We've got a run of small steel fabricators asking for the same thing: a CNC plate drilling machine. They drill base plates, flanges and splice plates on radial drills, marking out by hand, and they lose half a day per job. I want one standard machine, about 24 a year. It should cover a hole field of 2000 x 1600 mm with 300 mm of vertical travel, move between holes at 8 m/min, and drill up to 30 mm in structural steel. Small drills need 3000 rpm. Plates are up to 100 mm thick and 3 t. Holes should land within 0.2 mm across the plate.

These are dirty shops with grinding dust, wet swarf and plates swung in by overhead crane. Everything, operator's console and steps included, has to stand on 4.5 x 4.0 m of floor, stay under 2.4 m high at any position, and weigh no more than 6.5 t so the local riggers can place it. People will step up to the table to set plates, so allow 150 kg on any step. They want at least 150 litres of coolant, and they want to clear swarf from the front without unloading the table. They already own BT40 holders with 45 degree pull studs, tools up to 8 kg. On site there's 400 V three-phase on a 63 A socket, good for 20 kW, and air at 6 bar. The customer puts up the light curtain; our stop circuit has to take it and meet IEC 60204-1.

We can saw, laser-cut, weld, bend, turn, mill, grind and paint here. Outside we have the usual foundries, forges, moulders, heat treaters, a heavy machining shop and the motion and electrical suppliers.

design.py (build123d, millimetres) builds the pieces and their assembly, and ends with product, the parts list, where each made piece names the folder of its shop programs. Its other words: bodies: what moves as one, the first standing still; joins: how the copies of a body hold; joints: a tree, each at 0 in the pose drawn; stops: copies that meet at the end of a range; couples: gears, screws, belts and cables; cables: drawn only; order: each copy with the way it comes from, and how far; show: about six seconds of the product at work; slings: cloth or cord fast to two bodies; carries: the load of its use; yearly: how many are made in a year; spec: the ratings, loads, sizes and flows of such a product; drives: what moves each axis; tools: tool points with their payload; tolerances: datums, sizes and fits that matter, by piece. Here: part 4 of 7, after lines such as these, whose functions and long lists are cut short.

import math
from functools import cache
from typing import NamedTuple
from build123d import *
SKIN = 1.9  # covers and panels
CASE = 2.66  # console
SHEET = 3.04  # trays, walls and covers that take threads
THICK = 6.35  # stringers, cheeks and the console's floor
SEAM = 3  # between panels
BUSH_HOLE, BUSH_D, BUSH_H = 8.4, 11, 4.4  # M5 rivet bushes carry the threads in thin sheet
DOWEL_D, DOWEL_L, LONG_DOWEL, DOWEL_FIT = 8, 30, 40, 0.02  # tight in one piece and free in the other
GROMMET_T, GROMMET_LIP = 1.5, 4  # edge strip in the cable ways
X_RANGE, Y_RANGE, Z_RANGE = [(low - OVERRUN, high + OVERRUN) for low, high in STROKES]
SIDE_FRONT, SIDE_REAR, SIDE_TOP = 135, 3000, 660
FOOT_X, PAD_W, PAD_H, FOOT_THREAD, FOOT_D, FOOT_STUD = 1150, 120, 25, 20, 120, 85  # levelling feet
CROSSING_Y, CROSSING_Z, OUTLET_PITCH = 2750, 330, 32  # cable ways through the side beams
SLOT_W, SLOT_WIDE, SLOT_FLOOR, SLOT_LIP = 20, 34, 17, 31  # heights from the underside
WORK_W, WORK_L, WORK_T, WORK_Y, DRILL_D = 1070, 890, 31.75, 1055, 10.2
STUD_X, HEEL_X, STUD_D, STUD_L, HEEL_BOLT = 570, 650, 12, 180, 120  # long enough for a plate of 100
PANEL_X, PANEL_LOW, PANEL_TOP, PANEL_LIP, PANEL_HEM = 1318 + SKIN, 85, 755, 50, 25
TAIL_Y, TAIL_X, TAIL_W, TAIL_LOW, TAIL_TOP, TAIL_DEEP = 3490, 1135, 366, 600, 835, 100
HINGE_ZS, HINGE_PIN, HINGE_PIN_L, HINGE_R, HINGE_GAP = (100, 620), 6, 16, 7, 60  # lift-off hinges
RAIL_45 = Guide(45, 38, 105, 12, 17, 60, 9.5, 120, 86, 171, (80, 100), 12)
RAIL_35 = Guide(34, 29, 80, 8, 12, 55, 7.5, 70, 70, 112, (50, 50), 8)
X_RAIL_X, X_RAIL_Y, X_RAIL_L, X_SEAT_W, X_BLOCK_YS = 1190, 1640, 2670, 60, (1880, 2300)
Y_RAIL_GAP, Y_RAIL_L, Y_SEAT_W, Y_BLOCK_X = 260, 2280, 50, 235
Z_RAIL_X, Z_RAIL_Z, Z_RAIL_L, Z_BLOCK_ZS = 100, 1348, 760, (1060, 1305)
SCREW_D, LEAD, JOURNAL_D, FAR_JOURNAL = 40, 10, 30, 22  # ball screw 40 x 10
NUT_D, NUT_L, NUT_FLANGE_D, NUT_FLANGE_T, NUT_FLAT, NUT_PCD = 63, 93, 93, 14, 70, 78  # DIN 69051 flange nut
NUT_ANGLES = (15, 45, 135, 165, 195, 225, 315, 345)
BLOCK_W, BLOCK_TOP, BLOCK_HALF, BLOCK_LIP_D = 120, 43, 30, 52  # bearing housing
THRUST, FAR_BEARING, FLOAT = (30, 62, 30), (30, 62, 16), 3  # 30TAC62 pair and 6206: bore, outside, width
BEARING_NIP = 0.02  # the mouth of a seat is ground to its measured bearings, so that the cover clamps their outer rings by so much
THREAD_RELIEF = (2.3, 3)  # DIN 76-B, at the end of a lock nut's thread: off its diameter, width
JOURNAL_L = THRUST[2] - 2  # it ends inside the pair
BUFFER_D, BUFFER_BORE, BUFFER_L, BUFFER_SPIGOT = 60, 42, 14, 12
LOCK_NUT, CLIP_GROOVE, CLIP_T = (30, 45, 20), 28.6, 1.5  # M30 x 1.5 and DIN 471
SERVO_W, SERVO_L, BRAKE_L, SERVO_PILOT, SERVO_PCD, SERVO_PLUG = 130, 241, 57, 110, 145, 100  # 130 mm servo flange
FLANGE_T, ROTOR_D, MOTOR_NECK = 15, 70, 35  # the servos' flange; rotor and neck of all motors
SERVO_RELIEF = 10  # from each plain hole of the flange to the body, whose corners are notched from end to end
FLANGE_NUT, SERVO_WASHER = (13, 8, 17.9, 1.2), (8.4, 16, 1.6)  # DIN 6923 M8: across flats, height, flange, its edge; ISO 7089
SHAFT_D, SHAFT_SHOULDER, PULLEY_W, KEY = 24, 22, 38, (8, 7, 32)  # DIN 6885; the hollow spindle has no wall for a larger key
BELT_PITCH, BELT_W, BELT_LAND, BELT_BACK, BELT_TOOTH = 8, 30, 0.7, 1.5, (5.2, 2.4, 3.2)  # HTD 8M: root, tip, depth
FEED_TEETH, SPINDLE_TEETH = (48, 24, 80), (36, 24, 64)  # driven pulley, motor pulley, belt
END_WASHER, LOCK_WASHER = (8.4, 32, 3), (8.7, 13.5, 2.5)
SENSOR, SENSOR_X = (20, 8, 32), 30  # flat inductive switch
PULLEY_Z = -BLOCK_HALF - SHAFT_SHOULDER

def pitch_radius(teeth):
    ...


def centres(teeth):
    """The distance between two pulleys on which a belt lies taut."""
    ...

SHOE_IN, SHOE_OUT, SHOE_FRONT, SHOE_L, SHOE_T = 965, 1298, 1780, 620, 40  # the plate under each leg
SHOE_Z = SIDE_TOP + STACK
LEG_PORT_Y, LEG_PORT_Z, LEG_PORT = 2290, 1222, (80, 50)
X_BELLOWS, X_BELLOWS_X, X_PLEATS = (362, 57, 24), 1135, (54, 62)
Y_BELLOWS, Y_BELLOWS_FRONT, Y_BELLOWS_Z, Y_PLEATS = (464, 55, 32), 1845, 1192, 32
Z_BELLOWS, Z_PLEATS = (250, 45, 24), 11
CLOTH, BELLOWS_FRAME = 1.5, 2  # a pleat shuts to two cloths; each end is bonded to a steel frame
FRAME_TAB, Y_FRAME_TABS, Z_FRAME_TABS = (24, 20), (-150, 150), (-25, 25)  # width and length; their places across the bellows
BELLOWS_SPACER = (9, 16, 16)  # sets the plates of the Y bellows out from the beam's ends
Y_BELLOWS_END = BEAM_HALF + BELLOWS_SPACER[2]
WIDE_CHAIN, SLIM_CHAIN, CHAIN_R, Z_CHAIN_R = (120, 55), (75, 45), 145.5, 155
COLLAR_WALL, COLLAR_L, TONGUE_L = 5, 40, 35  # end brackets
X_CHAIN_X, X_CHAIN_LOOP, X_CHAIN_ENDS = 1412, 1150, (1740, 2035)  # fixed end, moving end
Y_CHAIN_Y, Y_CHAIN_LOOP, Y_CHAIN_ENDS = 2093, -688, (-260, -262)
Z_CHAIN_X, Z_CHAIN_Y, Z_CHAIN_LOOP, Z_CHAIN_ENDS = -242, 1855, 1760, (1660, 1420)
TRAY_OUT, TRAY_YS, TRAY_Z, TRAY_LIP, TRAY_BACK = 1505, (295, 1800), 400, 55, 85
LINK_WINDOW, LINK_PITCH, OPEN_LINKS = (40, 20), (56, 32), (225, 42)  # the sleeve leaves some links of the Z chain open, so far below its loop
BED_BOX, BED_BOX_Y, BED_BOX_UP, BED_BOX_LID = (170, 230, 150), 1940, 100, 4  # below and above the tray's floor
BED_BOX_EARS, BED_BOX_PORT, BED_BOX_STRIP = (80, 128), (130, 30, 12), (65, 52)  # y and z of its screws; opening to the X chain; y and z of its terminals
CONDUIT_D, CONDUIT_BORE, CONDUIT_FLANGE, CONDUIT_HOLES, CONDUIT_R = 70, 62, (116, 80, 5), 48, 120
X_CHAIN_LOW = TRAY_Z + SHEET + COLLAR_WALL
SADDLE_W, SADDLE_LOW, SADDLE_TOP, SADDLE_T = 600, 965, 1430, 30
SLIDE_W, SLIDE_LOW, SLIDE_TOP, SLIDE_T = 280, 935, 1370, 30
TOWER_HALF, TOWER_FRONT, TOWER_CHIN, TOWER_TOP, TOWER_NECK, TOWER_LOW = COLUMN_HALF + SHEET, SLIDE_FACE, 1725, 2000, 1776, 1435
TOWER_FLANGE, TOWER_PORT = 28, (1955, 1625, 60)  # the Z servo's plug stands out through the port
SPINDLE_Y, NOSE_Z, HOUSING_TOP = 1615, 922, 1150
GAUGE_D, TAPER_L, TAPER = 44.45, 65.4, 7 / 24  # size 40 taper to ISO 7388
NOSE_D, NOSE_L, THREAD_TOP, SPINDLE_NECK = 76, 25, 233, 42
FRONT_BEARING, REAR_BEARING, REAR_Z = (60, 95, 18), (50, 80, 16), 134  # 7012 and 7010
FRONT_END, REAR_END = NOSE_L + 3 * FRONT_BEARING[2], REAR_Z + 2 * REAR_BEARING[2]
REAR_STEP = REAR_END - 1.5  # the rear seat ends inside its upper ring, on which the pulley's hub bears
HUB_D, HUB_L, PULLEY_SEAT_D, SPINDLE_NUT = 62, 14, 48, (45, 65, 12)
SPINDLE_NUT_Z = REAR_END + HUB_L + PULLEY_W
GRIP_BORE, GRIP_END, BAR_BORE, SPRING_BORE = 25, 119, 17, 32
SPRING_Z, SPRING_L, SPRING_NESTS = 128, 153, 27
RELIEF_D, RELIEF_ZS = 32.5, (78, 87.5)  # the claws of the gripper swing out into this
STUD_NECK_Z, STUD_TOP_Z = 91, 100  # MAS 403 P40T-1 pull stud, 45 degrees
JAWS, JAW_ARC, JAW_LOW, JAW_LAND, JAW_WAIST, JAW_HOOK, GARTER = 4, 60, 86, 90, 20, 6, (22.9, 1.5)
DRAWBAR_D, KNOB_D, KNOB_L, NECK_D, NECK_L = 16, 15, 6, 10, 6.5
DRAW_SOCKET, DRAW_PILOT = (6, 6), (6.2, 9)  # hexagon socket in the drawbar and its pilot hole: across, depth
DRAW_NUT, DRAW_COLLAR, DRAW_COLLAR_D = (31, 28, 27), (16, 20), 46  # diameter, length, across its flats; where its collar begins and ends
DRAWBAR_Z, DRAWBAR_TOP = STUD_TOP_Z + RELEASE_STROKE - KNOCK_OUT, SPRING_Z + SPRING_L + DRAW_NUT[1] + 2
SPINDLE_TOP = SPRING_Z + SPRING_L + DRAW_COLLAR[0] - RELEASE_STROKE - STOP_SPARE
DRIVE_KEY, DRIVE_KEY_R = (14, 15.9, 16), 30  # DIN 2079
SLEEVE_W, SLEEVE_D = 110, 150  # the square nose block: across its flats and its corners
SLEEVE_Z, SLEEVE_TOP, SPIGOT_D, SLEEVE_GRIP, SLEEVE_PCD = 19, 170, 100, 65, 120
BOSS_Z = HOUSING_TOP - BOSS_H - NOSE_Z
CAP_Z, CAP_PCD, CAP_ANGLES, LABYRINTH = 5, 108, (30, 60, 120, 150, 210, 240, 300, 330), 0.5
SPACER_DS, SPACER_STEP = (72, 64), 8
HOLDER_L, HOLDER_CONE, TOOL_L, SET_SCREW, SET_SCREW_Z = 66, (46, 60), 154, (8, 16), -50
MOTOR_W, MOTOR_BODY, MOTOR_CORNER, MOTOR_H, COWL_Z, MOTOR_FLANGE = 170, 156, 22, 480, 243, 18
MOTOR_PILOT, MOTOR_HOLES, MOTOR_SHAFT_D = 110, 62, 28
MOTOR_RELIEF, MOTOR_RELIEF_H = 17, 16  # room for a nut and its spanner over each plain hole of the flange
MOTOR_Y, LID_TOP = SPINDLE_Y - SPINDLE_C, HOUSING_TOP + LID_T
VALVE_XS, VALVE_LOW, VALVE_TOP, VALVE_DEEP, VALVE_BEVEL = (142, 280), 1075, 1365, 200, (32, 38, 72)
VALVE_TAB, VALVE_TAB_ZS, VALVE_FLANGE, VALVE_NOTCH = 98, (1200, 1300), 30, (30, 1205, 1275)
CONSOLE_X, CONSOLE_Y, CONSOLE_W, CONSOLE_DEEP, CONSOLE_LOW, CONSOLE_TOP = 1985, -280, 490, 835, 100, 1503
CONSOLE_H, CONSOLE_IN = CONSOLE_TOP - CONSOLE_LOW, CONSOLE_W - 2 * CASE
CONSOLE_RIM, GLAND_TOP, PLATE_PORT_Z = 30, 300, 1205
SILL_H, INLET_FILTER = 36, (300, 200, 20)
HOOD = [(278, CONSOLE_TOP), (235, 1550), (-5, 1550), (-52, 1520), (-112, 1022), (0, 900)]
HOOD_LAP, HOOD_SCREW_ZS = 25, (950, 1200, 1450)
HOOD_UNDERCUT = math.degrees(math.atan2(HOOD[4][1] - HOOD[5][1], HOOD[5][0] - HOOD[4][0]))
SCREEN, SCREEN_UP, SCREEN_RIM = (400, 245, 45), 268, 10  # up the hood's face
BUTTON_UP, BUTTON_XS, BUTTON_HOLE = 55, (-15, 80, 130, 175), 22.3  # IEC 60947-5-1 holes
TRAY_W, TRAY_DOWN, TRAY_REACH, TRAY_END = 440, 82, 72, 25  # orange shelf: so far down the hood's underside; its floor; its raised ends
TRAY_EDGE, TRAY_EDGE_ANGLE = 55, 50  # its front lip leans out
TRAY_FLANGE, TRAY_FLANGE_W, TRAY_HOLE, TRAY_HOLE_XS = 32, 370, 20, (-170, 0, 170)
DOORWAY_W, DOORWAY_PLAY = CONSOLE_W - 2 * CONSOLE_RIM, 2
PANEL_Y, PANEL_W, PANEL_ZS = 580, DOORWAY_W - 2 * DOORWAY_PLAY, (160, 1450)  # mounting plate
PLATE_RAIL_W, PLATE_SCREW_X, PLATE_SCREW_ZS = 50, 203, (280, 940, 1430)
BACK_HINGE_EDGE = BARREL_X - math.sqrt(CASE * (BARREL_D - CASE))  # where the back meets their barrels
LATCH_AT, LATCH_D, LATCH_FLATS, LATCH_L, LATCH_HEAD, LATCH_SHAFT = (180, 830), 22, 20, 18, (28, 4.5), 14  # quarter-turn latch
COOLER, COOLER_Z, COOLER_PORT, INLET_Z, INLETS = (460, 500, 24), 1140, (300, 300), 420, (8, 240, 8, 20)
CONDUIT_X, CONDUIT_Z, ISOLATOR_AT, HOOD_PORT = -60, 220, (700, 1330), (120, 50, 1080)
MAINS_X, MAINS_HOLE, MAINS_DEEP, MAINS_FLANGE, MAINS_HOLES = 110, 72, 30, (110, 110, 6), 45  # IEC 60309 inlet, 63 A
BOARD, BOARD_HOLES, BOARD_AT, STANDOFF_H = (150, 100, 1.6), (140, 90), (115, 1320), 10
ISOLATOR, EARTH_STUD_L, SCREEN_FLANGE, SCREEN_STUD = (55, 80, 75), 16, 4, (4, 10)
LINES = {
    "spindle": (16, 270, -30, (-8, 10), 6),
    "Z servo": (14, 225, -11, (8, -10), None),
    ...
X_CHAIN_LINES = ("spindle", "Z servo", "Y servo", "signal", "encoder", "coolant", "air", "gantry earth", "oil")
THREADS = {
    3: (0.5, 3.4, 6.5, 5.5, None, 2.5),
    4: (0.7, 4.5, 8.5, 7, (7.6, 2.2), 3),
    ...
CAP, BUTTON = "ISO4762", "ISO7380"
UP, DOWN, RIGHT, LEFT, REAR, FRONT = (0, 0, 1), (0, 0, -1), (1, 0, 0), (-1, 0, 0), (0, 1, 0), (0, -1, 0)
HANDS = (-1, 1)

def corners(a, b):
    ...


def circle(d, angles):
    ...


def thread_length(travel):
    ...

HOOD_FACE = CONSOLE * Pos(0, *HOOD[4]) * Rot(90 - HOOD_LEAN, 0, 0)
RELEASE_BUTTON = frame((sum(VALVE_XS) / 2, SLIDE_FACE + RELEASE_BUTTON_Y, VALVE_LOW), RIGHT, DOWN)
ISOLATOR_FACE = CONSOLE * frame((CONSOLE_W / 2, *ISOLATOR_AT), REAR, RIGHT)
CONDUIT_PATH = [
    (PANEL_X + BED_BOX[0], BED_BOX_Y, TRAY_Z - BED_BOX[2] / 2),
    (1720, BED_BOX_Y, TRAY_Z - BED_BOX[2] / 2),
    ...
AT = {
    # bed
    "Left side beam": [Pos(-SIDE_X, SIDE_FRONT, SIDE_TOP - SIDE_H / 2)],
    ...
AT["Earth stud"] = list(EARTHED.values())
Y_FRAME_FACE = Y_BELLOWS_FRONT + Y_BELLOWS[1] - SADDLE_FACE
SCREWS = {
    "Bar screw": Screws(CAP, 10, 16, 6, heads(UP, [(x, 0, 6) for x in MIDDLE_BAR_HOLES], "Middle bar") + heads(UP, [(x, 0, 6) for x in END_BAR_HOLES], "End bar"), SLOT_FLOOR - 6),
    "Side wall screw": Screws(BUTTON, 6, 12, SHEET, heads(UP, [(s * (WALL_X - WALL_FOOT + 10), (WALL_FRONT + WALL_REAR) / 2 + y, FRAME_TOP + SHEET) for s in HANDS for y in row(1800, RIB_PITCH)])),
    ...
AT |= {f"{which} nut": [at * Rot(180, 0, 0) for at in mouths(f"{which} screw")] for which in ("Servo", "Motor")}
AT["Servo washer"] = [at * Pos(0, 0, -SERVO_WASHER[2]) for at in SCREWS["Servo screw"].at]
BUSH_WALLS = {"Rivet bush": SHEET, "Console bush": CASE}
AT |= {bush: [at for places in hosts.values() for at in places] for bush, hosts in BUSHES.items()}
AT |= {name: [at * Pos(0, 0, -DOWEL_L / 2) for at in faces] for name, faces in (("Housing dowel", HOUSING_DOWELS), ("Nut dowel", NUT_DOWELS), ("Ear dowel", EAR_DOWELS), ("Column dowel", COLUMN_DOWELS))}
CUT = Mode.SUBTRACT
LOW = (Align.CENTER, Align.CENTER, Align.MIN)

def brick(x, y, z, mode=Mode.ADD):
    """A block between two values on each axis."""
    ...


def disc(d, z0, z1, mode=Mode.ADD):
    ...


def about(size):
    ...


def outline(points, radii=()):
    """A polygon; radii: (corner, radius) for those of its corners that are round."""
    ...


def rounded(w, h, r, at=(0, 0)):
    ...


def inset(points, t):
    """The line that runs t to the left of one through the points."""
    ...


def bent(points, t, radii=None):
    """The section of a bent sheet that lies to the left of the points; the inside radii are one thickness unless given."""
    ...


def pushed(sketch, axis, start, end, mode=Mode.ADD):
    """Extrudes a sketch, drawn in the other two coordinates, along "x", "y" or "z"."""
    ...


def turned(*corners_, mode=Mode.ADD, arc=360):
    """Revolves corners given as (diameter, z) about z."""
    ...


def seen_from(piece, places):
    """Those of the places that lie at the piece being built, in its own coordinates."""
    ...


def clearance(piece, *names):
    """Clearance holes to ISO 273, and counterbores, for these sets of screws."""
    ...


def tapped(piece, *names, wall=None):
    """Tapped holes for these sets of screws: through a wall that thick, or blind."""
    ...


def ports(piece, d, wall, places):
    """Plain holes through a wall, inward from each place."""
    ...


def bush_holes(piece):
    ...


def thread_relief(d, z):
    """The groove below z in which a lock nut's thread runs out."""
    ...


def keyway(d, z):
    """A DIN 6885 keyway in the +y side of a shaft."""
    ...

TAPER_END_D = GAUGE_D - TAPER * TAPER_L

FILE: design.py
SHAFT_OUTSIDE = [
    (NOSE_D - 2, 0), (NOSE_D, 1), (NOSE_D, NOSE_L), (FRONT_BEARING[0], NOSE_L), (FRONT_BEARING[0], FRONT_END + 5), (FRONT_BEARING[0] - 2, FRONT_END + 6),
    (REAR_BEARING[0], FRONT_END + 6), (REAR_BEARING[0], REAR_STEP - 1), (PULLEY_SEAT_D - 0.04, REAR_STEP), (PULLEY_SEAT_D - 0.04, SPINDLE_NUT_Z - THREAD_RELIEF[1]),
    (SPINDLE_NUT[0], SPINDLE_NUT_Z - THREAD_RELIEF[1]), (SPINDLE_NUT[0], THREAD_TOP - 1.5), (SPINDLE_NECK, THREAD_TOP), (SPINDLE_NECK, SPINDLE_TOP - 0.5), (SPINDLE_NECK - 1, SPINDLE_TOP),
]  # fmt: skip


def make_spindle_shaft():
    with BuildPart() as shaft:
        turned(
            *SHAFT_OUTSIDE, (SPRING_BORE, SPINDLE_TOP), (SPRING_BORE, SPRING_Z), (BAR_BORE, SPRING_Z), (BAR_BORE, GRIP_END), (GRIP_BORE, GRIP_END),
            (GRIP_BORE, (GAUGE_D - GRIP_BORE) / TAPER), (GAUGE_D, 0),
        )  # fmt: skip
        disc(RELIEF_D, *RELIEF_ZS, CUT)
        thread_relief(SPINDLE_NUT[0], SPINDLE_NUT_Z)
        brick(about(NOSE_D), about(DRIVE_KEY[1]), (0, DRIVE_KEY[2] / 2), CUT)
        keyway(PULLEY_SEAT_D, SPINDLE_NUT_Z - PULLEY_W / 2 - 2)
        tapped("Spindle shaft", "Drive key screw")
    return shaft.part


SLEEVE_OUTSIDE = [(SLEEVE_D, SLEEVE_Z), (SLEEVE_D, BOSS_Z), (SPIGOT_D - 0.04, BOSS_Z), (SPIGOT_D - 0.04, SLEEVE_TOP - 1), (SPIGOT_D - 2, SLEEVE_TOP)]
SLEEVE_STEP = FRONT_END - BEARING_NIP
SLEEVE_INSIDE = [(FRONT_BEARING[1] + 1, SLEEVE_Z), (FRONT_BEARING[1], SLEEVE_Z + 0.5), (FRONT_BEARING[1], SLEEVE_STEP), (REAR_BEARING[1], SLEEVE_STEP), (REAR_BEARING[1], SLEEVE_TOP - 0.5), (REAR_BEARING[1] + 1, SLEEVE_TOP)]


def make_spindle_sleeve():
    """A square block with a round spigot; four long screws in its corners draw it up to the housing."""
    with BuildPart() as sleeve:
        brick(about(SLEEVE_W), about(SLEEVE_W), (SLEEVE_Z, SLEEVE_TOP))
        turned(*SLEEVE_OUTSIDE, *SLEEVE_INSIDE[::-1], mode=Mode.INTERSECT)
        clearance("Spindle sleeve", "Sleeve screw")
        tapped("Spindle sleeve", "Nose cap screw")
    return sleeve.part


CAP_OUTSIDE = [(SLEEVE_D, CAP_Z), (SLEEVE_D, SLEEVE_Z), (FRONT_BEARING[1] - 0.2, SLEEVE_Z), (FRONT_BEARING[1] - 0.2, NOSE_L - 0.5), (FRONT_BEARING[1] - 1.2, NOSE_L)]
CAP_INSIDE = [(NOSE_D + 2 * LABYRINTH, CAP_Z), (NOSE_D + 2 * LABYRINTH, SLEEVE_Z), (REAR_BEARING[1], SLEEVE_Z), (REAR_BEARING[1], NOSE_L)]


def make_nose_cap():
    """Flush with the sleeve, whose screws pass through its corners: the cartridge comes out with the cap on."""
    with BuildPart() as cap:
        brick(about(SLEEVE_W), about(SLEEVE_W), (CAP_Z, NOSE_L))
        turned(*CAP_OUTSIDE, *CAP_INSIDE[::-1], mode=Mode.INTERSECT)
        clearance("Nose cap", "Nose cap screw", "Sleeve screw")
    return cap.part


SPACER_L = REAR_Z - FRONT_END
SPACER_OUTSIDE = [(SPACER_DS[0], 0), (SPACER_DS[0], 2 * SPACER_STEP), (SPACER_DS[1], 2 * SPACER_STEP + 4), (SPACER_DS[1], SPACER_L)]
SPACER_INSIDE = [(FRONT_BEARING[0] + 0.3, 0), (FRONT_BEARING[0] + 0.3, SPACER_STEP), (REAR_BEARING[0] + 0.1, SPACER_STEP), (REAR_BEARING[0] + 0.1, SPACER_L)]


def make_bearing_spacer():
    with BuildPart() as spacer:
        turned(*SPACER_OUTSIDE, *SPACER_INSIDE[::-1])
    return spacer.part

DRAWBAR_L, DRAWBAR_THREAD = DRAWBAR_TOP - DRAWBAR_Z, DRAW_NUT[1] + 14
DRAWBAR_OUTSIDE = [(KNOB_D - 2, 0), (KNOB_D, 1), (KNOB_D, KNOB_L), (NECK_D, KNOB_L), (NECK_D, KNOB_L + NECK_L), (DRAWBAR_D, KNOB_L + NECK_L), (DRAWBAR_D, DRAWBAR_L - 1.5), (DRAWBAR_D - 3, DRAWBAR_L)]


def make_drawbar():
    """A key in its top holds it while the nut squeezes the discs."""
    pilot, floor = DRAW_PILOT[0], DRAWBAR_L - DRAW_PILOT[1]
    with BuildPart() as bar:
        turned((0, 0), *DRAWBAR_OUTSIDE, (pilot, DRAWBAR_L), (pilot, floor), (0, floor - 0.3 * pilot))
        hex_socket(DRAW_SOCKET[0], DRAWBAR_L, DRAW_SOCKET[1])
    return bar.part


def make_drawbar_nut():
    """Its collar meets the end of the shaft before the discs are overworked, and stands proud of it for the two switches."""
    (d, length, flats), (low, high) = DRAW_NUT, DRAW_COLLAR
    with BuildPart() as nut:
        turned((DRAWBAR_D, 0), (d - 1, 0), (d, 0.5), (d, low), (DRAW_COLLAR_D, low), (DRAW_COLLAR_D, high), (d, high), (d, length - 1), (d - 2, length), (DRAWBAR_D, length))
        for s in HANDS:
            brick(about(d), (s * flats / 2, s * d), (high, length), CUT)
    return nut.part


VALVE_W, VALVE_H = VALVE_XS[1] - VALVE_XS[0], VALVE_TOP - VALVE_LOW
VALVE_PROFILE = [(0, VALVE_H), (VALVE_BEVEL[0] - VALVE_DEEP, VALVE_H), (-VALVE_DEEP, VALVE_H - VALVE_BEVEL[1]), (-VALVE_DEEP, VALVE_BEVEL[2]), (VALVE_BEVEL[0] - VALVE_DEEP, 0), (0, 0)]


def make_valve_plate():
    low, top = SKIN, VALVE_H - SKIN
    with BuildPart() as plate:
        pushed(bent([(-VALVE_FLANGE, low), (0, low), (0, top), (-VALVE_FLANGE, top)], SHEET), "x", 2 * SKIN, VALVE_W - 2 * SKIN)
        brick((VALVE_TAB - VALVE_XS[0], 2 * SKIN), (-SHEET, 0), [z - VALVE_LOW for z in VALVE_TAB_ZS])
        clearance("Valve plate", "Valve plate screw")
        bush_holes("Valve plate")
    return plate.part


def make_valve_cover():
    with BuildPart() as cover:
        pushed(bent(VALVE_PROFILE, SKIN), "x", 0, VALVE_W)
        clearance("Valve cover", "Valve cover screw")
        ports("Valve cover", BUTTON_HOLE, SKIN, [RELEASE_BUTTON])
    return cover.part


def make_valve_cover_cheek():
    inside = inset(VALVE_PROFILE, SKIN)
    with BuildPart() as cheek:
        pushed(outline(inside, [(corner, SKIN) for corner in inside[1:-1]]), "x", 0, SKIN)
        brick((0, SKIN), (-SHEET - 1, 0), (0, VALVE_H), CUT)
        brick((0, SKIN), (-VALVE_NOTCH[0], 0), [z - VALVE_LOW for z in VALVE_NOTCH[1:]], CUT)  # for the hoses and leads
    return cheek.part


# ================================================================ console
def make_console_floor():
    with BuildPart() as floor:
        brick(about(CONSOLE_IN), (CASE, CONSOLE_DEEP - 2 * CASE), (0, THICK))
        tapped("Console floor", "Castor screw", wall=THICK)
    return floor.part


def console_side(name, left):
    with BuildPart() as side:
        pushed(bent([(0, 0), (0, CONSOLE_DEEP), (-CONSOLE_RIM, CONSOLE_DEEP)], CASE), "z", 0, CONSOLE_H)
        if left:
            mirror(about=Plane.YZ, mode=Mode.REPLACE)
        else:
            ports(name, BUTTON_HOLE, CASE, [ISOLATOR_FACE])
        bush_holes(name)
    return side.part


def make_console_left_side():
    return console_side("Console left side", True)


def make_console_right_side():
    return console_side("Console right side", False)


def make_console_front():
    """Its roof runs right up to the rims and the upper sill, and is seam-welded to them."""
    half, deep = CONSOLE_IN / 2, CONSOLE_DEEP - CASE
    rear = [(s * half, deep) for s in HANDS]
    with BuildPart() as front:
        pushed(bent([(deep, CONSOLE_H), (0, CONSOLE_H), (0, 0)], CASE), "x", -half, half)
        pushed(outline([(half, 0), *rear[::-1], (-half, 0)], [(corner, CASE) for corner in rear]), "z", 0, CONSOLE_H, Mode.INTERSECT)
        pushed(rounded(*HOOD_PORT[:2], 20, (0, HOOD_PORT[2] - CONSOLE_LOW)), "y", 0, CASE, CUT)
    return front.part


def make_console_sill():
    """Under the roof: with the rims and the gland plate's lip it makes a shut frame for the back."""
    with BuildPart() as sill:
        brick(about(DOORWAY_W), (-CASE, 0), (0, SILL_H))
    return sill.part


def make_gland_plate_lip():
    """Comes off with the gland plate, which opens the doorway down to the floor for the mounting plate."""
    with BuildPart() as lip:
        brick(about(PANEL_W), (-CASE, 0), (0, SILL_H))
    return lip.part


def make_plate_rail():
    with BuildPart() as rail_:
        brick((0, PLATE_RAIL_W), (0, PANEL_ZS[1] - PANEL_ZS[0]), about(THICK))
        tapped("Plate rail", "Mounting plate screw", wall=THICK)
    return rail_.part


def latch_section(play=0):
    """Round with four flats, which keep the housing from turning."""
    with BuildSketch() as sketch:
        Circle((LATCH_D + play) / 2)
        Rectangle(LATCH_FLATS + play, LATCH_FLATS + play, mode=Mode.INTERSECT)
    return sketch.sketch


def make_console_back():
    """The door of the switchgear; the cables stay in the gland plate below it."""
    (count, length, width, pitch), low = INLETS, GLAND_TOP + SEAM
    with BuildPart() as back:
        brick((-BACK_HINGE_EDGE, CONSOLE_W / 2), (0, CONSOLE_TOP - low), (0, CASE))
        with BuildSketch():
            with Locations((0, COOLER_Z - low)):
                RectangleRounded(*COOLER_PORT, 20)
            with Locations((0, INLET_Z - low)), GridLocations(0, pitch, 1, count):
                SlotOverall(length, width)
            with Locations((LATCH_AT[0], LATCH_AT[1] - low)):
                add(latch_section(0.3))
        extrude(amount=CASE, mode=CUT)
        bush_holes("Console back")
    return back.part


def make_gland_plate():
    with BuildPart() as plate:
        brick(about(CONSOLE_W), (0, GLAND_TOP - CONSOLE_LOW), (0, CASE))
        for x, d in ((CONDUIT_X, CONDUIT_BORE), (MAINS_X, MAINS_HOLE)):
            with Locations((x, CONDUIT_Z - CONSOLE_LOW)):
                disc(d, 0, CASE, CUT)
        clearance("Gland plate", "Gland plate screw")
        bush_holes("Gland plate")
    return plate.part


def make_mounting_plate():
    """It is fitted out and wired on the bench, goes in through the doorway and is screwed to a rail on each side."""
    with BuildPart() as plate:
        brick(about(PANEL_W), (0, PANEL_ZS[1] - PANEL_ZS[0]), (-SHEET, 0))
        pushed(rounded(*HOOD_PORT[:2], 20, (0, PLATE_PORT_Z - PANEL_ZS[0])), "z", -SHEET, 0, CUT)  # cable way to the hood
        clearance("Mounting plate", "Mounting plate screw")
        bush_holes("Mounting plate")
        ports("Mounting plate", 3, SHEET, AT["Board standoff"])
    return plate.part


HOOD_PROFILE = [(y - HOOD[-1][0], z - HOOD[-1][1]) for y, z in HOOD]
HOOD_RADII = (CASE, 30, 30, CASE)


def make_hood():
    trimmed = [Vector(*HOOD_PROFILE[0]) + (Vector(*HOOD_PROFILE[1]) - Vector(*HOOD_PROFILE[0])).normalized() * 2 * CASE, Vector(*HOOD_PROFILE[-1]) + (Vector(*HOOD_PROFILE[-2]) - Vector(*HOOD_PROFILE[-1])).normalized() * 1.5 * CASE]
    with BuildPart() as hood:
        pushed(bent([(trimmed[0].X, trimmed[0].Y), *HOOD_PROFILE[1:-1], (trimmed[1].X, trimmed[1].Y)], CASE, HOOD_RADII), "x", *about(CONSOLE_W))
        with Locations(*seen_from("Hood", AT["Screen"])):
            brick(about(SCREEN[0] + 1), about(SCREEN[1] + 1), (-CASE - 1, 1), CUT)
        ports("Hood", BUTTON_HOLE, CASE, [HOOD_FACE * Pos(x, BUTTON_UP, 0) for x in BUTTON_XS])
        bush_holes("Hood")
    return hood.part


def make_hood_cheek():
    top = CONSOLE_TOP - HOOD[-1][1]
    with BuildPart() as cheek:
        pushed(outline([*HOOD_PROFILE, (HOOD_LAP, 0), (HOOD_LAP, top)], [(corner, r + CASE) for corner, r in zip(HOOD_PROFILE[1:], HOOD_RADII)]), "x", *about(SKIN))
        clearance("Hood cheek", "Hood screw")
    return cheek.part


def make_console_shelf():
    """A trough under the hood: its ends are folded up between the leaning lip and the hood's underside."""
    half, front, rear = TRAY_W / 2 - SKIN, 2 * SKIN - TRAY_REACH, -2 * SKIN
    (flange,), (lip,) = circle(2 * TRAY_FLANGE, [-HOOD_UNDERCUT]), circle(2 * TRAY_EDGE, [180 - TRAY_EDGE_ANGLE])
    top = [(y - (TRAY_END - SKIN) / math.tan(math.radians(angle)), TRAY_END) for y, angle in ((rear, HOOD_UNDERCUT), (front, TRAY_EDGE_ANGLE))]
    with BuildPart() as shelf:
        pushed(bent([(half, TRAY_END), (half, 0), (-half, 0), (-half, TRAY_END)], SKIN), "y", top[1][0], rear)
        pushed(outline([(front, -SKIN), (rear, -SKIN), (rear, SKIN), *top, (front, SKIN)]), "x", *about(TRAY_W), Mode.INTERSECT)
        pushed(bent([flange, (0, 0), (-TRAY_REACH, 0), (lip[0] - TRAY_REACH, lip[1])], SKIN), "x", *about(TRAY_W - 4 * SKIN - 1))
        for s in HANDS:
            brick((s * TRAY_FLANGE_W / 2, s * TRAY_W / 2), (rear, TRAY_FLANGE), (-TRAY_FLANGE, 0), CUT)
        clearance("Console shelf", "Shelf screw")
    return shelf.part


def make_interface_board():
    with BuildPart() as board:
        Box(*BOARD, align=LOW)
        with GridLocations(*BOARD_HOLES, 2, 2):
            disc(3.2, 0, BOARD[2], CUT)
    return board.part


# ================================================================ bought: fasteners
def hex_socket(key, top, deep):
    with BuildSketch() as socket:
        RegularPolygon(key / 2, 6, major_radius=False)
    pushed(socket.sketch, "z", top - deep, top, CUT)


def hexagon(flats, z0, z1):
    with BuildSketch() as head:
        RegularPolygon(flats / 2, 6, major_radius=False)
    pushed(head.sketch, "z", z0, z1)


@cache
def screw(standard, d, length):
    *_, cap, button, key = THREADS[d]
    shank = [(0, -length), (d - 1, -length), (d, 0.5 - length), (d, 0)]
    with BuildPart() as body:
        if standard == CAP:
            turned(*shank, (cap, 0), (cap, 0.9 * d), (cap - 0.2 * d, d), (0, d))
            hex_socket(key, d, 0.55 * d)
        else:
            across, high = button
            turned(*shank, (across, 0), (across, 0.15 * high), (0.85 * across, 0.55 * high), (0.5 * across, high), (0, high))
            hex_socket(key - 1, high, 0.6 * high)
    return body.part


def make_screw(name):
    return screw(*SCREWS[name][:3])


def ring(bore, outside, high):
    with BuildPart() as washer:
        disc(outside, 0, high)
        disc(bore, 0, high, CUT)
    return washer.part


def make_clamp_washer():
    return ring(13, 24, 2.5)


def make_end_washer():
    return ring(*END_WASHER)


def make_lock_washer():
    return ring(*LOCK_WASHER)


def make_servo_washer():
    return ring(*SERVO_WASHER)


def make_flange_nut():
    """The teeth under its flange are left undrawn"""
    flats, high, flange, edge = FLANGE_NUT
    with BuildPart() as nut:
        hexagon(flats, 0, high)
        disc(flange, 0, edge)
        disc(SCREWS["Servo screw"].d, 0, high, CUT)
    return nut.part


def make_bush(name):
    wall = BUSH_WALLS[name]
    with BuildPart() as bush:
        turned((5, 0), (BUSH_HOLE + 0.04, 0), (BUSH_HOLE + 0.04, -wall), (BUSH_D, -wall), (BUSH_D, -wall - BUSH_H), (5, -wall - BUSH_H))
    return bush.part


def make_earth_stud():
    with BuildPart() as stud:
        disc(12, 0, 3)  # foot and ring lug
        hexagon(10, 3, 9)
        disc(6, 0, EARTH_STUD_L)
    return stud.part


def make_screen_stud():
    with BuildPart() as stud:
        disc(SCREEN_STUD[0], 0, SCREEN_STUD[1])
    return stud.part


def make_screen_nut():
    with BuildPart() as nut:
        hexagon(7, 0, 3.2)
        disc(SCREEN_STUD[0], 0, 3.2, CUT)
    return nut.part


def make_clamp_nut():
    with BuildPart() as nut:
        hexagon(18, 0, 10.8)
        disc(STUD_D, 0, 10.8, CUT)
    return nut.part


def make_clamp_stud():
    with BuildPart() as stud:
        disc(STUD_D, -STUD_L, 0)
    return stud.part


def make_heel_bolt():
    with BuildPart() as bolt:
        hexagon(18, 0, 7.5)
        disc(STUD_D, -HEEL_BOLT, 0)
    return bolt.part


def make_t_nut():
    with BuildPart() as nut:  # DIN 508
        brick(about(32), about(SLOT_WIDE - 2), (-12, 0))
        brick(about(32), about(SLOT_W - 0.4), (0, 14))
        disc(STUD_D, -12, 14, CUT)
    return nut.part


def parallel_pin(d, length):
    with BuildPart() as pin:
        turned((0, 0), (0.8 * d, 0), (d, 0.1 * d), (d, length - 0.1 * d), (0.8 * d, length), (0, length))
    return pin.part


def make_hinge_pin():
    return parallel_pin(HINGE_PIN, HINGE_PIN_L)


def make_dowel():
    return parallel_pin(DOWEL_D, DOWEL_L)


def make_housing_dowel():
    return parallel_pin(DOWEL_D, LONG_DOWEL)


def make_bellows_spacer():
    return ring(*BELLOWS_SPACER)


def make_key():
    with BuildPart() as key:
        pushed(rounded(KEY[0], KEY[2], KEY[0] / 2), "y", -4, KEY[1] - 4)
    return key.part


def make_circlip():
    inner, lug, gap = CLIP_GROOVE / 2, 5, 4.2
    with BuildPart() as clip:
        with BuildSketch():
            with Locations((0, 0.7)):
                Circle(inner + 2.8)
            Rectangle(gap + 8, inner + lug - 1, align=(Align.CENTER, Align.MAX))
            Circle(inner, mode=CUT)
            Rectangle(gap, inner + lug, align=(Align.CENTER, Align.MAX), mode=CUT)
            with Locations(*[(s * 4.1, 3.4 - inner - lug) for s in HANDS]):
                Circle(1, mode=CUT)
        extrude(amount=CLIP_T)
    return clip.part


def lock_nut(thread, outside, high):
    with BuildPart() as nut:
        add(ring(thread, outside, high))
        with PolarLocations(outside / 2, 4):
            brick((-2.5, 1), about(5), (0, high), CUT)
    return nut.part


def make_screw_lock_nut():
    return lock_nut(*LOCK_NUT)


def make_spindle_lock_nut():
    return lock_nut(*SPINDLE_NUT)


def make_levelling_foot():
    with BuildPart() as foot:
        turned((0, 0), (FOOT_D, 0), (FOOT_D, 8), (50, 16), (0, 16))
        hexagon(30, 16, 28)
        disc(FOOT_THREAD, 28, FOOT_STUD)
    return foot.part


# ================================================================ bought: guides and drives
def rail_section(guide, play=0.0):
    w, waist, h = guide.width / 2 + play, 0.37 * guide.width + play, guide.height
    half = [(w, -play), (w, 0.45 * h), (waist, 0.58 * h), (waist, 0.68 * h), (w, 0.8 * h), (w, 0.95 * h + play), (w - 0.05 * h, h + play)]
    return outline([*half, *[(-y, z) for y, z in half[::-1]]])


def rail(name, guide, length):
    with BuildPart() as bar:
        pushed(rail_section(guide), "x", *about(length))
        clearance(name, f"{name} screw")
    return bar.part


def make_x_rail():
    return rail("X rail", RAIL_45, X_RAIL_L)


def make_y_rail():
    return rail("Y rail", RAIL_35, Y_RAIL_L)


def make_z_rail():
    return rail("Z rail", RAIL_35, Z_RAIL_L)


BLOCK_THREAD = {8: 12, 12: 22}  # depth of the blocks' tapped holes


def guide_block(guide):
    steel, deep = guide.block_l - 32, BLOCK_THREAD[guide.thread]
    with BuildPart() as block:
        brick(about(steel), about(guide.body_w), (guide.gap, guide.stack))
        brick(about(steel), about(guide.block_w), (guide.stack - deep, guide.stack))
        brick(about(guide.block_l), about(guide.body_w - 2), (guide.gap, guide.stack - 2))  # end caps with their wipers
        pushed(rail_section(guide, 0.1), "x", *about(guide.block_l), CUT)
        with GridLocations(*guide.holes, 2, 2):
            disc(guide.thread, guide.stack - deep, guide.stack, CUT)
    return block.part


def make_x_block():
    return guide_block(RAIL_45)


def make_y_block():
    return guide_block(RAIL_35)


def make_z_block():
    return guide_block(RAIL_35)


END_THREAD = 20  # depth of the M8 hole in a shaft's end


def shaft_end(d, shoulder):
    """The keyed end that takes a pulley, below a shoulder."""
    end = shoulder - PULLEY_W + 1
    turned((0, end), (d - 1, end), (d - 0.02, end + 0.5), (d - 0.02, shoulder), (0, shoulder))
    keyway(d, shoulder - PULLEY_W / 2)
    disc(8, end, end + END_THREAD, CUT)


def ball_screw(travel):
    length = thread_length(travel)
    groove = length + FAR_BEARING[2]
    with BuildPart() as spindle:
        turned(
            (0, PULLEY_Z), (JOURNAL_D, PULLEY_Z), (JOURNAL_D, 0), (SCREW_D, 0), (SCREW_D, length), (JOURNAL_D, length), (JOURNAL_D, groove), (CLIP_GROOVE, groove),
            (CLIP_GROOVE, groove + CLIP_T + 0.1), (JOURNAL_D, groove + CLIP_T + 0.1), (JOURNAL_D, length + FAR_JOURNAL - 1), (JOURNAL_D - 2, length + FAR_JOURNAL), (0, length + FAR_JOURNAL),
        )  # fmt: skip
        thread_relief(LOCK_NUT[0], -JOURNAL_L)
        shaft_end(SHAFT_D, PULLEY_Z)
    return spindle.part


def make_x_ball_screw():
    return ball_screw(X_RANGE)


def make_y_ball_screw():
    return ball_screw(Y_RANGE)


def make_z_ball_screw():
    return ball_screw(Z_RANGE)


def make_ball_nut():
    with BuildPart() as nut:
        disc(NUT_FLANGE_D, 0, NUT_FLANGE_T)
        brick(about(NUT_FLANGE_D), about(NUT_FLAT), (0, NUT_FLANGE_T), Mode.INTERSECT)
        disc(NUT_D - 0.04, 0, NUT_L)
        disc(SCREW_D + 0.1, 0, NUT_L, CUT)
        with Locations(*circle(NUT_PCD, NUT_ANGLES)):
            disc(THREADS[8][1], 0, NUT_FLANGE_T, CUT)
    return nut.part


def make_bearing_ring(size, inner):
    bore, outside, width = size
    middle, play = (bore + outside) / 2, 0 if inner else 0.1
    track = [(middle + play, 0), (middle + play, 0.3 * width), (middle + 4 + play, 0.4 * width), (middle + 4 + play, 0.6 * width), (middle + play, 0.7 * width), (middle + play, width)]
    back, edge = (bore, 1.2) if inner else (outside, -1.2)
    with BuildPart() as race:
        turned(*track, (back + edge, width), (back, width - 0.6), (back, 0.6), (back + edge, 0))
    return race.part


def make_buffer():
    with BuildPart() as buffer:
        turned((BUFFER_BORE, -BUFFER_SPIGOT), (BLOCK_LIP_D - 0.1, -BUFFER_SPIGOT), (BLOCK_LIP_D - 0.1, 0), (BUFFER_D, 0), (BUFFER_D, BUFFER_L - 2), (BUFFER_D - 4, BUFFER_L), (BUFFER_BORE, BUFFER_L))
    return buffer.part


def octagon(width, corner):
    half = width / 2
    return outline([(half, corner - half), (half, half - corner), (half - corner, half), (corner - half, half), (-half, half - corner), (-half, corner - half), (corner - half, -half), (half - corner, -half)])


def flange_holes(holes, flange, relief, top):
    """The plain holes of a motor's flange; behind each, the corner of the body is set back up to that height."""
    with Locations(*holes):
        disc(THREADS[8][1], 0, flange, CUT)
    for hole in holes:
        pushed(rounded(4 * relief, 4 * relief, relief, tuple(v + math.copysign(relief, v) for v in hole)), "z", flange, top, CUT)


def rotor(length, play):
    disc(MOTOR_NECK + play, -10, 2 * FLANGE_T, CUT if play else Mode.ADD)
    disc(ROTOR_D + play, 2 * FLANGE_T - play / 2, length + play / 2, CUT if play else Mode.ADD)


def servo_case(length):
    with BuildPart() as case:
        pushed(rounded(SERVO_W, SERVO_W, 8), "z", 0, length - 45)
        disc(SERVO_W - 30, length - 45, length)  # encoder
        disc(SERVO_PILOT, -5, 0)
        with Locations(Location((0, -SERVO_W / 2, SERVO_PLUG), (90, 0, 0))):
            disc(28, 0, 30)  # M23 socket for power, brake and encoder
        rotor(SERVO_L - 70, 0.2)
        flange_holes(circle(SERVO_PCD, range(45, 360, 90)), FLANGE_T, SERVO_RELIEF, length)
    return case.part


def make_servo_case():
    return servo_case(SERVO_L)


def make_braked_servo_case():
    return servo_case(SERVO_L + BRAKE_L)


def make_servo_shaft():
    with BuildPart() as shaft:
        rotor(SERVO_L - 70, 0)
        disc(JOURNAL_D, -SHAFT_SHOULDER, 0)
        shaft_end(SHAFT_D, -SHAFT_SHOULDER)
    return shaft.part


def belt_point(teeth, s, out):
    """The point that lies s along a belt's pitch line and out beyond it; the driven pulley is at the origin, the motor's down -y."""
    large, small, apart = pitch_radius(teeth[0]), pitch_radius(teeth[1]), centres(teeth)
    lean = math.asin((large - small) / apart)
    run = apart * math.cos(lean)
    s *= (2 * run + large * (math.pi + 2 * lean) + small * (math.pi - 2 * lean)) / (teeth[2] * BELT_PITCH)
    for y, radius, start, wrap in ((0, large, -lean, math.pi + 2 * lean), (-apart, small, math.pi + lean, math.pi - 2 * lean)):
        on_pulley = min(s, radius * wrap)
        angle, straight = start + on_pulley / radius, s - on_pulley
        if straight <= run or y:
            return (radius + out) * math.cos(angle) - straight * math.sin(angle), y + (radius + out) * math.sin(angle) + straight * math.cos(angle)
        s = straight - run


def belt(teeth):
    root, tip, deep = BELT_TOOTH
    tooth = [(-root / 2, -BELT_LAND), (-tip / 2, -BELT_LAND - deep), (tip / 2, -BELT_LAND - deep), (root / 2, -BELT_LAND)]
    inside = [belt_point(teeth, (k + 0.5) * BELT_PITCH + u, out) for k in range(teeth[2]) for u, out in tooth]
    with BuildPart() as loop:
        with BuildSketch(Plane.XY.offset(-BELT_W / 2)):
            large, small, apart = pitch_radius(teeth[0]) + BELT_BACK, pitch_radius(teeth[1]) + BELT_BACK, centres(teeth)
            sine = (large - small) / apart
            cosine = math.sqrt(1 - sine**2)
            Circle(large)
            with Locations((0, -apart)):
                Circle(small)
            Polygon(*[(s * r * cosine, y - r * sine) for s, r, y in ((-1, large, 0), (-1, small, -apart), (1, small, -apart), (1, large, 0))], align=None)
            Polygon(*inside, align=None, mode=CUT)
        extrude(amount=BELT_W)
    return loop.part


def make_feed_belt():
    return belt(FEED_TEETH)


def make_spindle_belt():
    return belt(SPINDLE_TEETH)


def pulley(teeth, which, bore, flanges, hub=False):
    """which: 0 the driven pulley, 1 the motor's; it hangs below its shoulder at z = 0, its grooves in mesh with the belt."""
    count, (root, tip, deep) = teeth[which], BELT_TOOTH
    radius, centre = pitch_radius(count) - BELT_LAND - 0.05, (0, -which * centres(teeth))
    meshed = min((belt_point(teeth, (k + 0.5) * BELT_PITCH, 0) for k in range(teeth[2])), key=lambda p: p[1] if which else -p[1])
    phase = math.atan2(meshed[1] - centre[1], meshed[0])
    groove = [(-root / 2 - 0.3, 0), (-tip / 2 - 0.3, deep + 0.2), (tip / 2 + 0.3, deep + 0.2), (root / 2 + 0.3, 0)]
    rim = [((radius - low) * math.cos(a := phase + (k * BELT_PITCH + u) / pitch_radius(count)), (radius - low) * math.sin(a)) for k in range(count) for u, low in groove]
    with BuildPart() as wheel:
        pushed(outline(rim), "z", -PULLEY_W, 0)
        for z in flanges:
            disc(2 * radius + 7, z, z + 2)
        if hub:
            disc(HUB_D, -PULLEY_W - HUB_L, 0)
        disc(bore, -PULLEY_W - HUB_L, 0, CUT)
        brick(about(KEY[0]), (0, bore / 2 + 3.3), (-PULLEY_W - HUB_L, 0), CUT)
    return wheel.part


def make_screw_pulley():
    return pulley(FEED_TEETH, 0, SHAFT_D, ())


def make_servo_pulley():
    return pulley(FEED_TEETH, 1, SHAFT_D, (-PULLEY_W, -2))


def make_spindle_pulley():
    return pulley(SPINDLE_TEETH, 0, PULLEY_SEAT_D, (-PULLEY_W,), hub=True)


def make_motor_pulley():
    return pulley(SPINDLE_TEETH, 1, MOTOR_SHAFT_D, (-2,))


def make_limit_switch():
    with BuildPart() as switch:
        brick(about(SENSOR[0]), (0, SENSOR[1]), about(SENSOR[2]))
        clearance("Limit switch", "Switch screw")
    return switch.part


# ================================================================ bought: bellows and chains
def bellows(size, length, pleats):
    """Pleated cloth along z, open toward -y, with a flat cuff at each end."""
    width, height, deep = size

    def hoop(sunk, t):
        a, b = width / 2 - sunk, height - sunk
        return outline([(-a, 0), (t - a, 0), (t - a, b - t), (a - t, b - t), (a - t, 0), (a, 0), (a, b), (-a, b)])

    step = (length - 2 * CLOTH) / (2 * pleats)
    with BuildPart() as cover:
        loft([Pos(0, 0, CLOTH + k * step) * hoop((deep - CLOTH) * (1 - k % 2), CLOTH) for k in range(2 * pleats + 1)], ruled=True)
        for z in (0, length - CLOTH):
            pushed(hoop(0, deep + 1), "z", z, z + CLOTH)
    return cover.part


def make_x_front_bellows():
    return bellows(X_BELLOWS, SHOE_FRONT - SIDE_FRONT - 2 * BELLOWS_FRAME, X_PLEATS[0])


def make_x_rear_bellows():
    return bellows(X_BELLOWS, TAIL_Y - SHOE_FRONT - SHOE_L - 2 * BELLOWS_FRAME, X_PLEATS[1])


def make_y_bellows():
    return bellows(Y_BELLOWS, Y_BELLOWS_END - SADDLE_W / 2 - BELLOWS_FRAME, Y_PLEATS)


def make_z_bellows():
    return bellows(Z_BELLOWS, TOWER_CHIN - SLIDE_TOP - 2 * BELLOWS_FRAME, Z_PLEATS)


def make_x_bellows_frame():
    with BuildPart() as plate:
        brick(about(X_BELLOWS[0]), (0, PANEL_TOP + X_BELLOWS[1] - SHOE_Z), (0, BELLOWS_FRAME))
        clearance("X bellows frame", "X frame screw")
    return plate.part


def tabbed_frame(axis, size, face, tabs):
    """An end frame with two tabs folded back, to lie on a face so far in front of the bellows' open side."""
    width, height, deep = size
    with BuildPart() as plate:
        brick(about(width), (0, max(height, face + BELLOWS_FRAME)), (0, BELLOWS_FRAME))
        brick(about(width - 2 * deep - 2), (0, height - deep - 1), (0, BELLOWS_FRAME), CUT)
        for x in tabs:
            brick((x - FRAME_TAB[0] / 2, x + FRAME_TAB[0] / 2), (face, face + BELLOWS_FRAME), (-FRAME_TAB[1], 0))
        clearance(f"{axis} bellows frame", f"{axis} frame screw")
    return plate.part


def make_y_bellows_frame():
    return tabbed_frame("Y", Y_BELLOWS, Y_FRAME_FACE, Y_FRAME_TABS)


def make_z_bellows_frame():
    return tabbed_frame("Z", Z_BELLOWS, Z_BELLOWS[1], Z_FRAME_TABS)


def sleeved_chain(size, radius, fixed, moving):
    """The sleeve, looped about the origin, with its two runs along +x; the links inside it are left undrawn"""
    width, height = size
    with BuildPart() as sleeve:
        for sunk, mode in ((0, Mode.ADD), (CLOTH, CUT)):
            outer, inner = radius - sunk, radius - height + sunk
            with BuildSketch(Plane.XZ):
                with BuildLine():
                    Polyline((0, -outer), (fixed, -outer), (fixed, -inner), (0, -inner))
                    ThreePointArc((0, -inner), (-inner, 0), (0, inner))
                    Polyline((0, inner), (moving, inner), (moving, outer), (0, outer))
                    ThreePointArc((0, outer), (-outer, 0), (0, -outer))
                make_face()
            extrude(amount=width / 2 - sunk, both=True, mode=mode)
    return sleeve.part


def make_x_chain():
    return sleeved_chain(WIDE_CHAIN, CHAIN_R, *[end - X_CHAIN_LOOP for end in X_CHAIN_ENDS])


def make_y_chain():
    return sleeved_chain(WIDE_CHAIN, CHAIN_R, *[end - Y_CHAIN_LOOP for end in Y_CHAIN_ENDS])

def make_z_chain():
    with BuildPart() as chain:
        add(sleeved_chain(SLIM_CHAIN, Z_CHAIN_R, *[Z_CHAIN_LOOP - end for end in Z_CHAIN_ENDS]))
        for along, wall, links in zip(OPEN_LINKS, (Z_CHAIN_R, SLIM_CHAIN[1] - Z_CHAIN_R), (2, 1)):
            with Locations((along, 0, wall)), GridLocations(*LINK_PITCH, links, 2):
                Box(*LINK_WINDOW, 4 * CLOTH, mode=CUT)
    return chain.part


def chain_end(name, size, screws):
    width, height = size
    with BuildPart() as end:
        brick(about(COLLAR_L), about(width + 2 * COLLAR_WALL), (0, height + 2 * COLLAR_WALL))
        brick((0, COLLAR_L / 2 + TONGUE_L), about(width + 2 * COLLAR_WALL), (0, COLLAR_WALL))
        brick((-COLLAR_L / 2, 0), about(width), (COLLAR_WALL, COLLAR_WALL + height), CUT)
        brick((0, COLLAR_L / 2), about(width - 2 * CLOTH), (COLLAR_WALL + CLOTH, COLLAR_WALL + height - CLOTH), CUT)
        clearance(name, screws)
    return end.part


def make_wide_chain_end():
    return chain_end("Wide chain end", WIDE_CHAIN, "Wide chain screw")


def make_slim_chain_end():
    return chain_end("Slim chain end", SLIM_CHAIN, "Slim chain screw")


def grommet(w, h, r, wall):
    """Edge strip round an opening in a wall that lies below z = 0."""
    with BuildPart() as strip:
        pushed(rounded(w, h, r), "z", -wall, 0)
        for z in (0, -wall - GROMMET_T):
            pushed(rounded(w + 2 * GROMMET_LIP, h + 2 * GROMMET_LIP, r + GROMMET_LIP), "z", z, z + GROMMET_T)
        pushed(rounded(w - 2 * GROMMET_T, h - 2 * GROMMET_T, r - GROMMET_T), "z", -wall - GROMMET_T, GROMMET_T, CUT)
    return strip.part


def make_leg_grommet():
    return grommet(*LEG_PORT, 15, 2 * SHEET)


def make_tower_grommet():
    return grommet(*[TOWER_PORT[2]] * 3, SHEET)


def make_hood_grommet():
    return grommet(*HOOD_PORT[:2], 20, SHEET)


def make_bed_junction_box():
    """Shut on all sides: the lines of the X chain leave by a seal in its front, and its terminals lie just under its lid."""
    width, length, height = BED_BOX
    (ear_y, ear_z), (strip_y, strip_z) = BED_BOX_EARS, BED_BOX_STRIP
    with BuildPart() as box:
        brick(about(width), about(length), (-height, BED_BOX_UP))
        brick(about(width - 10), about(length - 2 * SKIN), (SKIN - height, BED_BOX_UP - 6), CUT)
        pushed(rounded(width - 30, length - 40, 10), "z", 0, BED_BOX_UP, CUT)
        brick(about(width - 50), (strip_y, length / 2), (strip_z - 12, strip_z + 12))  # terminals
        for s in HANDS:
            brick((-width / 2, SHEET - width / 2), (s * ear_y - 15, s * ear_y + 15), (BED_BOX_UP, ear_z + 15))
        pushed(rounded(*BED_BOX_PORT, (X_CHAIN_X - PANEL_X - width / 2, X_CHAIN_LOW + WIDE_CHAIN[1] / 2 - TRAY_Z)), "y", -length / 2, SKIN - length / 2, CUT)
        pushed(rounded(190, 50, 25, (0, CROSSING_Z - TRAY_Z)), "x", -width / 2, 5 - width / 2, CUT)
        pushed(rounded(*[CONDUIT_BORE] * 3, (0, -height / 2)), "x", width / 2 - 5, width / 2, CUT)
        disc(5, -height, SKIN - height, CUT)  # weep hole
        clearance("Bed junction box", "Junction box screw")
        tapped("Bed junction box", "Junction lid screw", "Conduit screw", wall=6)
    return box.part


def make_junction_box_lid():
    with BuildPart() as lid:
        pushed(rounded(BED_BOX[0] - 10, BED_BOX[1], 6), "z", 0, BED_BOX_LID)
        clearance("Junction box lid", "Junction lid screw")
    return lid.part


def make_cable_seal():
    """Split along its holes; it hugs each line, but is drawn 0.5 clear of them"""
    with BuildPart() as seal:
        add(grommet(*BED_BOX_PORT, SKIN))
        pushed(rounded(*BED_BOX_PORT), "z", -SKIN, 0)
        for line in X_CHAIN_LINES:
            with Locations((LINES[line][2], 0)):
                disc(LINES[line][0] + 1, -SKIN, 0, CUT)
    return seal.part


def make_floor_conduit():
    points = [Vector(*p) - Vector(*CONDUIT_PATH[0]) for p in CONDUIT_PATH]
    with BuildPart() as conduit:
        with BuildLine() as way:
            FilletPolyline(*points, radius=CONDUIT_R)
        with BuildSketch(Plane.YZ):
            Circle(CONDUIT_D / 2)
            Circle(CONDUIT_BORE / 2, mode=CUT)
        sweep(path=way.wire())
        with BuildSketch(Plane.YZ, Plane(points[-1], x_dir=LEFT, z_dir=REAR)):
            RectangleRounded(*CONDUIT_FLANGE[:2], 8)
            Circle(CONDUIT_D / 2 - 1, mode=CUT)
        extrude(amount=CONDUIT_FLANGE[2])
        clearance("Floor conduit", "Conduit screw")
    return conduit.part


# ================================================================ bought: spindle
def make_drive_key():
    with BuildPart() as key:
        Box(*DRIVE_KEY)
        clearance("Drive key", "Drive key screw")
    return key.part


def make_disc_spring_stack():
    pairs = SPRING_NESTS // 2
    step = (SPRING_L - 3) / pairs
    with BuildPart() as stack:
        turned((16.3, 0), (31.5, 0), *[(31.5 - 3 * (k % 2), 1.5 + k * step / 2) for k in range(2 * pairs + 1)], (31.5, SPRING_L), (16.3, SPRING_L))
    return stack.part


def make_gripper_jaw():
    """One of four petals. It hangs by its hook on the drawbar's knob, and the bore holds its claw under the head of the pull stud.
    Pushed down into the relief it tips out by 8 degrees, and the four claws open to 15.7 round the head of 15."""
    wide, hook, claw, room = GRIP_BORE - 0.1, DRAWBAR_Z + KNOB_L, NECK_D + 0.6, KNOB_D + 0.4
    top, groove, seat = hook + JAW_HOOK, GARTER[0] - GARTER[1], hook + JAW_HOOK / 2
    outside = [
        (wide - 1, JAW_LOW), (wide, JAW_LOW + 0.5), (wide, JAW_LAND), (JAW_WAIST, JAW_LAND + (wide - JAW_WAIST) / 2), (JAW_WAIST, hook - 4), (wide, hook),
        (wide, seat - 1), (groove, seat - 1), (groove, seat + 1), (wide, seat + 1), (wide, top),
    ]  # fmt: skip
    flank = [(d, STUD_NECK_Z + (d - NECK_D) / 2) for d in (room, claw)]
    with BuildPart() as jaw:
        turned(*outside, (NECK_D + 2.4, top), (NECK_D + 0.4, hook), (room, hook), *flank, (claw, JAW_LOW + 3), (claw + 6, JAW_LOW), arc=JAW_ARC)
    return jaw.part


def make_garter_spring():
    """Stretched round the petals above their hooks, it keeps them on the drawbar and spreads their claws."""
    with BuildPart() as spring:
        Torus(GARTER[0] / 2, GARTER[1] / 2)
    return spring.part


def make_tool_holder():
    with BuildPart() as holder:  # BT40 side-lock holder
        turned(
            (DRILL_D, -HOLDER_L), (30, -HOLDER_L), (HOLDER_CONE[0], 8 - HOLDER_L), (HOLDER_CONE[1], -27), (63, -27), (63, -22), (53, -19), (53, -14), (63, -11), (63, -2),
            (GAUGE_D, -2), (GAUGE_D, 0), (TAPER_END_D, TAPER_L), (23, TAPER_L), (23, TAPER_L + 5), (NECK_D, TAPER_L + 8), (NECK_D, STUD_NECK_Z), (KNOB_D, STUD_NECK_Z + (KNOB_D - NECK_D) / 2), (KNOB_D, STUD_TOP_Z - 2),
            (KNOB_D - 4, STUD_TOP_Z), (0, STUD_TOP_Z), (0, 40 - HOLDER_L), (DRILL_D, 40 - HOLDER_L),
        )  # fmt: skip
        for s in HANDS:
            brick((s * 22.6, s * 35), about(16.1), (-23, 0), CUT)
        pushed(rounded(*[SET_SCREW[0]] * 3, (0, SET_SCREW_Z)), "y", 0, HOLDER_CONE[1] / 2, CUT)
    return holder.part


def make_drill_set_screw():
    d, length = SET_SCREW
    with BuildPart() as grub:
        turned((0, -length), (d - 2.5, -length), (d, 1.25 - length), (d, 0), (0, 0))
        hex_socket(d / 2, 0, 5)
    return grub.part


def make_twist_drill():
    with BuildPart() as drill:
        turned((0, 0), (DRILL_D, 0.3 * DRILL_D), (DRILL_D, TOOL_L - HOLDER_L + 40), (0, TOOL_L - HOLDER_L + 40))
        with BuildSketch() as flutes:
            with PolarLocations(0.45 * DRILL_D, 2):
                Circle(0.3 * DRILL_D)
        add([Solid.extrude_linear_with_rotation(face, (0, 0, 0), (0, 0, 80), 450) for face in flutes.faces()], mode=CUT)
    return drill.part


def make_spindle_motor_case():
    face = -MOTOR_BODY / 2
    with BuildPart() as case:
        pushed(octagon(MOTOR_W, 10), "z", 0, MOTOR_FLANGE)
        pushed(octagon(MOTOR_BODY, MOTOR_CORNER - 6), "z", MOTOR_FLANGE, COWL_Z)
        pushed(octagon(MOTOR_W, MOTOR_CORNER), "z", COWL_Z, MOTOR_H)
        disc(MOTOR_PILOT, -5, 0)
        with PolarLocations(0, 4):  # cooling channels
            for x in (-42, 42):
                brick((x - 14, x + 14), (face - 8, face + 14), (MOTOR_FLANGE + 8, COWL_Z), CUT)
        brick((-35, 60), (-MOTOR_W / 2, face), (COWL_Z, COWL_Z + 70), CUT)
        brick(about(44), (face - 5, face), (MOTOR_FLANGE, COWL_Z + 70))
        brick((-12, 22), (-MOTOR_W / 2 - 26, face), (COWL_Z + 70, COWL_Z + 115))  # fan plug
        with Locations((5, -MOTOR_W / 2 - 13)):
            disc(22, COWL_Z + 35, COWL_Z + 70)
        with Locations(Location((-42, -MOTOR_W / 2, COWL_Z + 110), (90, 0, 0))):
            disc(28, 0, 14)  # spare socket, capped
        with Locations(Location((face, 10, 75), (0, -90, 0)), Location((face, 10, 120), (0, -90, 0))):
            disc(28, 0, 22)  # power and encoder plugs
        with Locations(*[Location(Plane((s * MOTOR_W / 2, y, COWL_Z + 10), z_dir=(s, 0, 0))) for s in HANDS for y in about(74)]):
            disc(9, 0, 3)  # screws of the cowl
        disc(MOTOR_W - 34, MOTOR_H - 14, MOTOR_H, CUT)  # fan grille
        with PolarLocations(0, 6):
            brick((0, MOTOR_W / 2 - 12), about(7), (MOTOR_H - 14, MOTOR_H + 5))
        disc(34, MOTOR_H - 14, MOTOR_H + 24)
        rotor(COWL_Z + 60, 0.2)
        flange_holes(corners(MOTOR_HOLES, MOTOR_HOLES), MOTOR_FLANGE, MOTOR_RELIEF, MOTOR_FLANGE + MOTOR_RELIEF_H)
    return case.part


MOTOR_SHOULDER = NOSE_Z + SPINDLE_NUT_Z - LID_TOP


def make_spindle_motor_shaft():
    with BuildPart() as shaft:
        rotor(COWL_Z + 60, 0)
        disc(MOTOR_NECK, MOTOR_SHOULDER, 0)
        shaft_end(MOTOR_SHAFT_D, MOTOR_SHOULDER)
    return shaft.part


POT_AT, POT_D, POT_ZS = (-88, 25), 70, (115, 205)
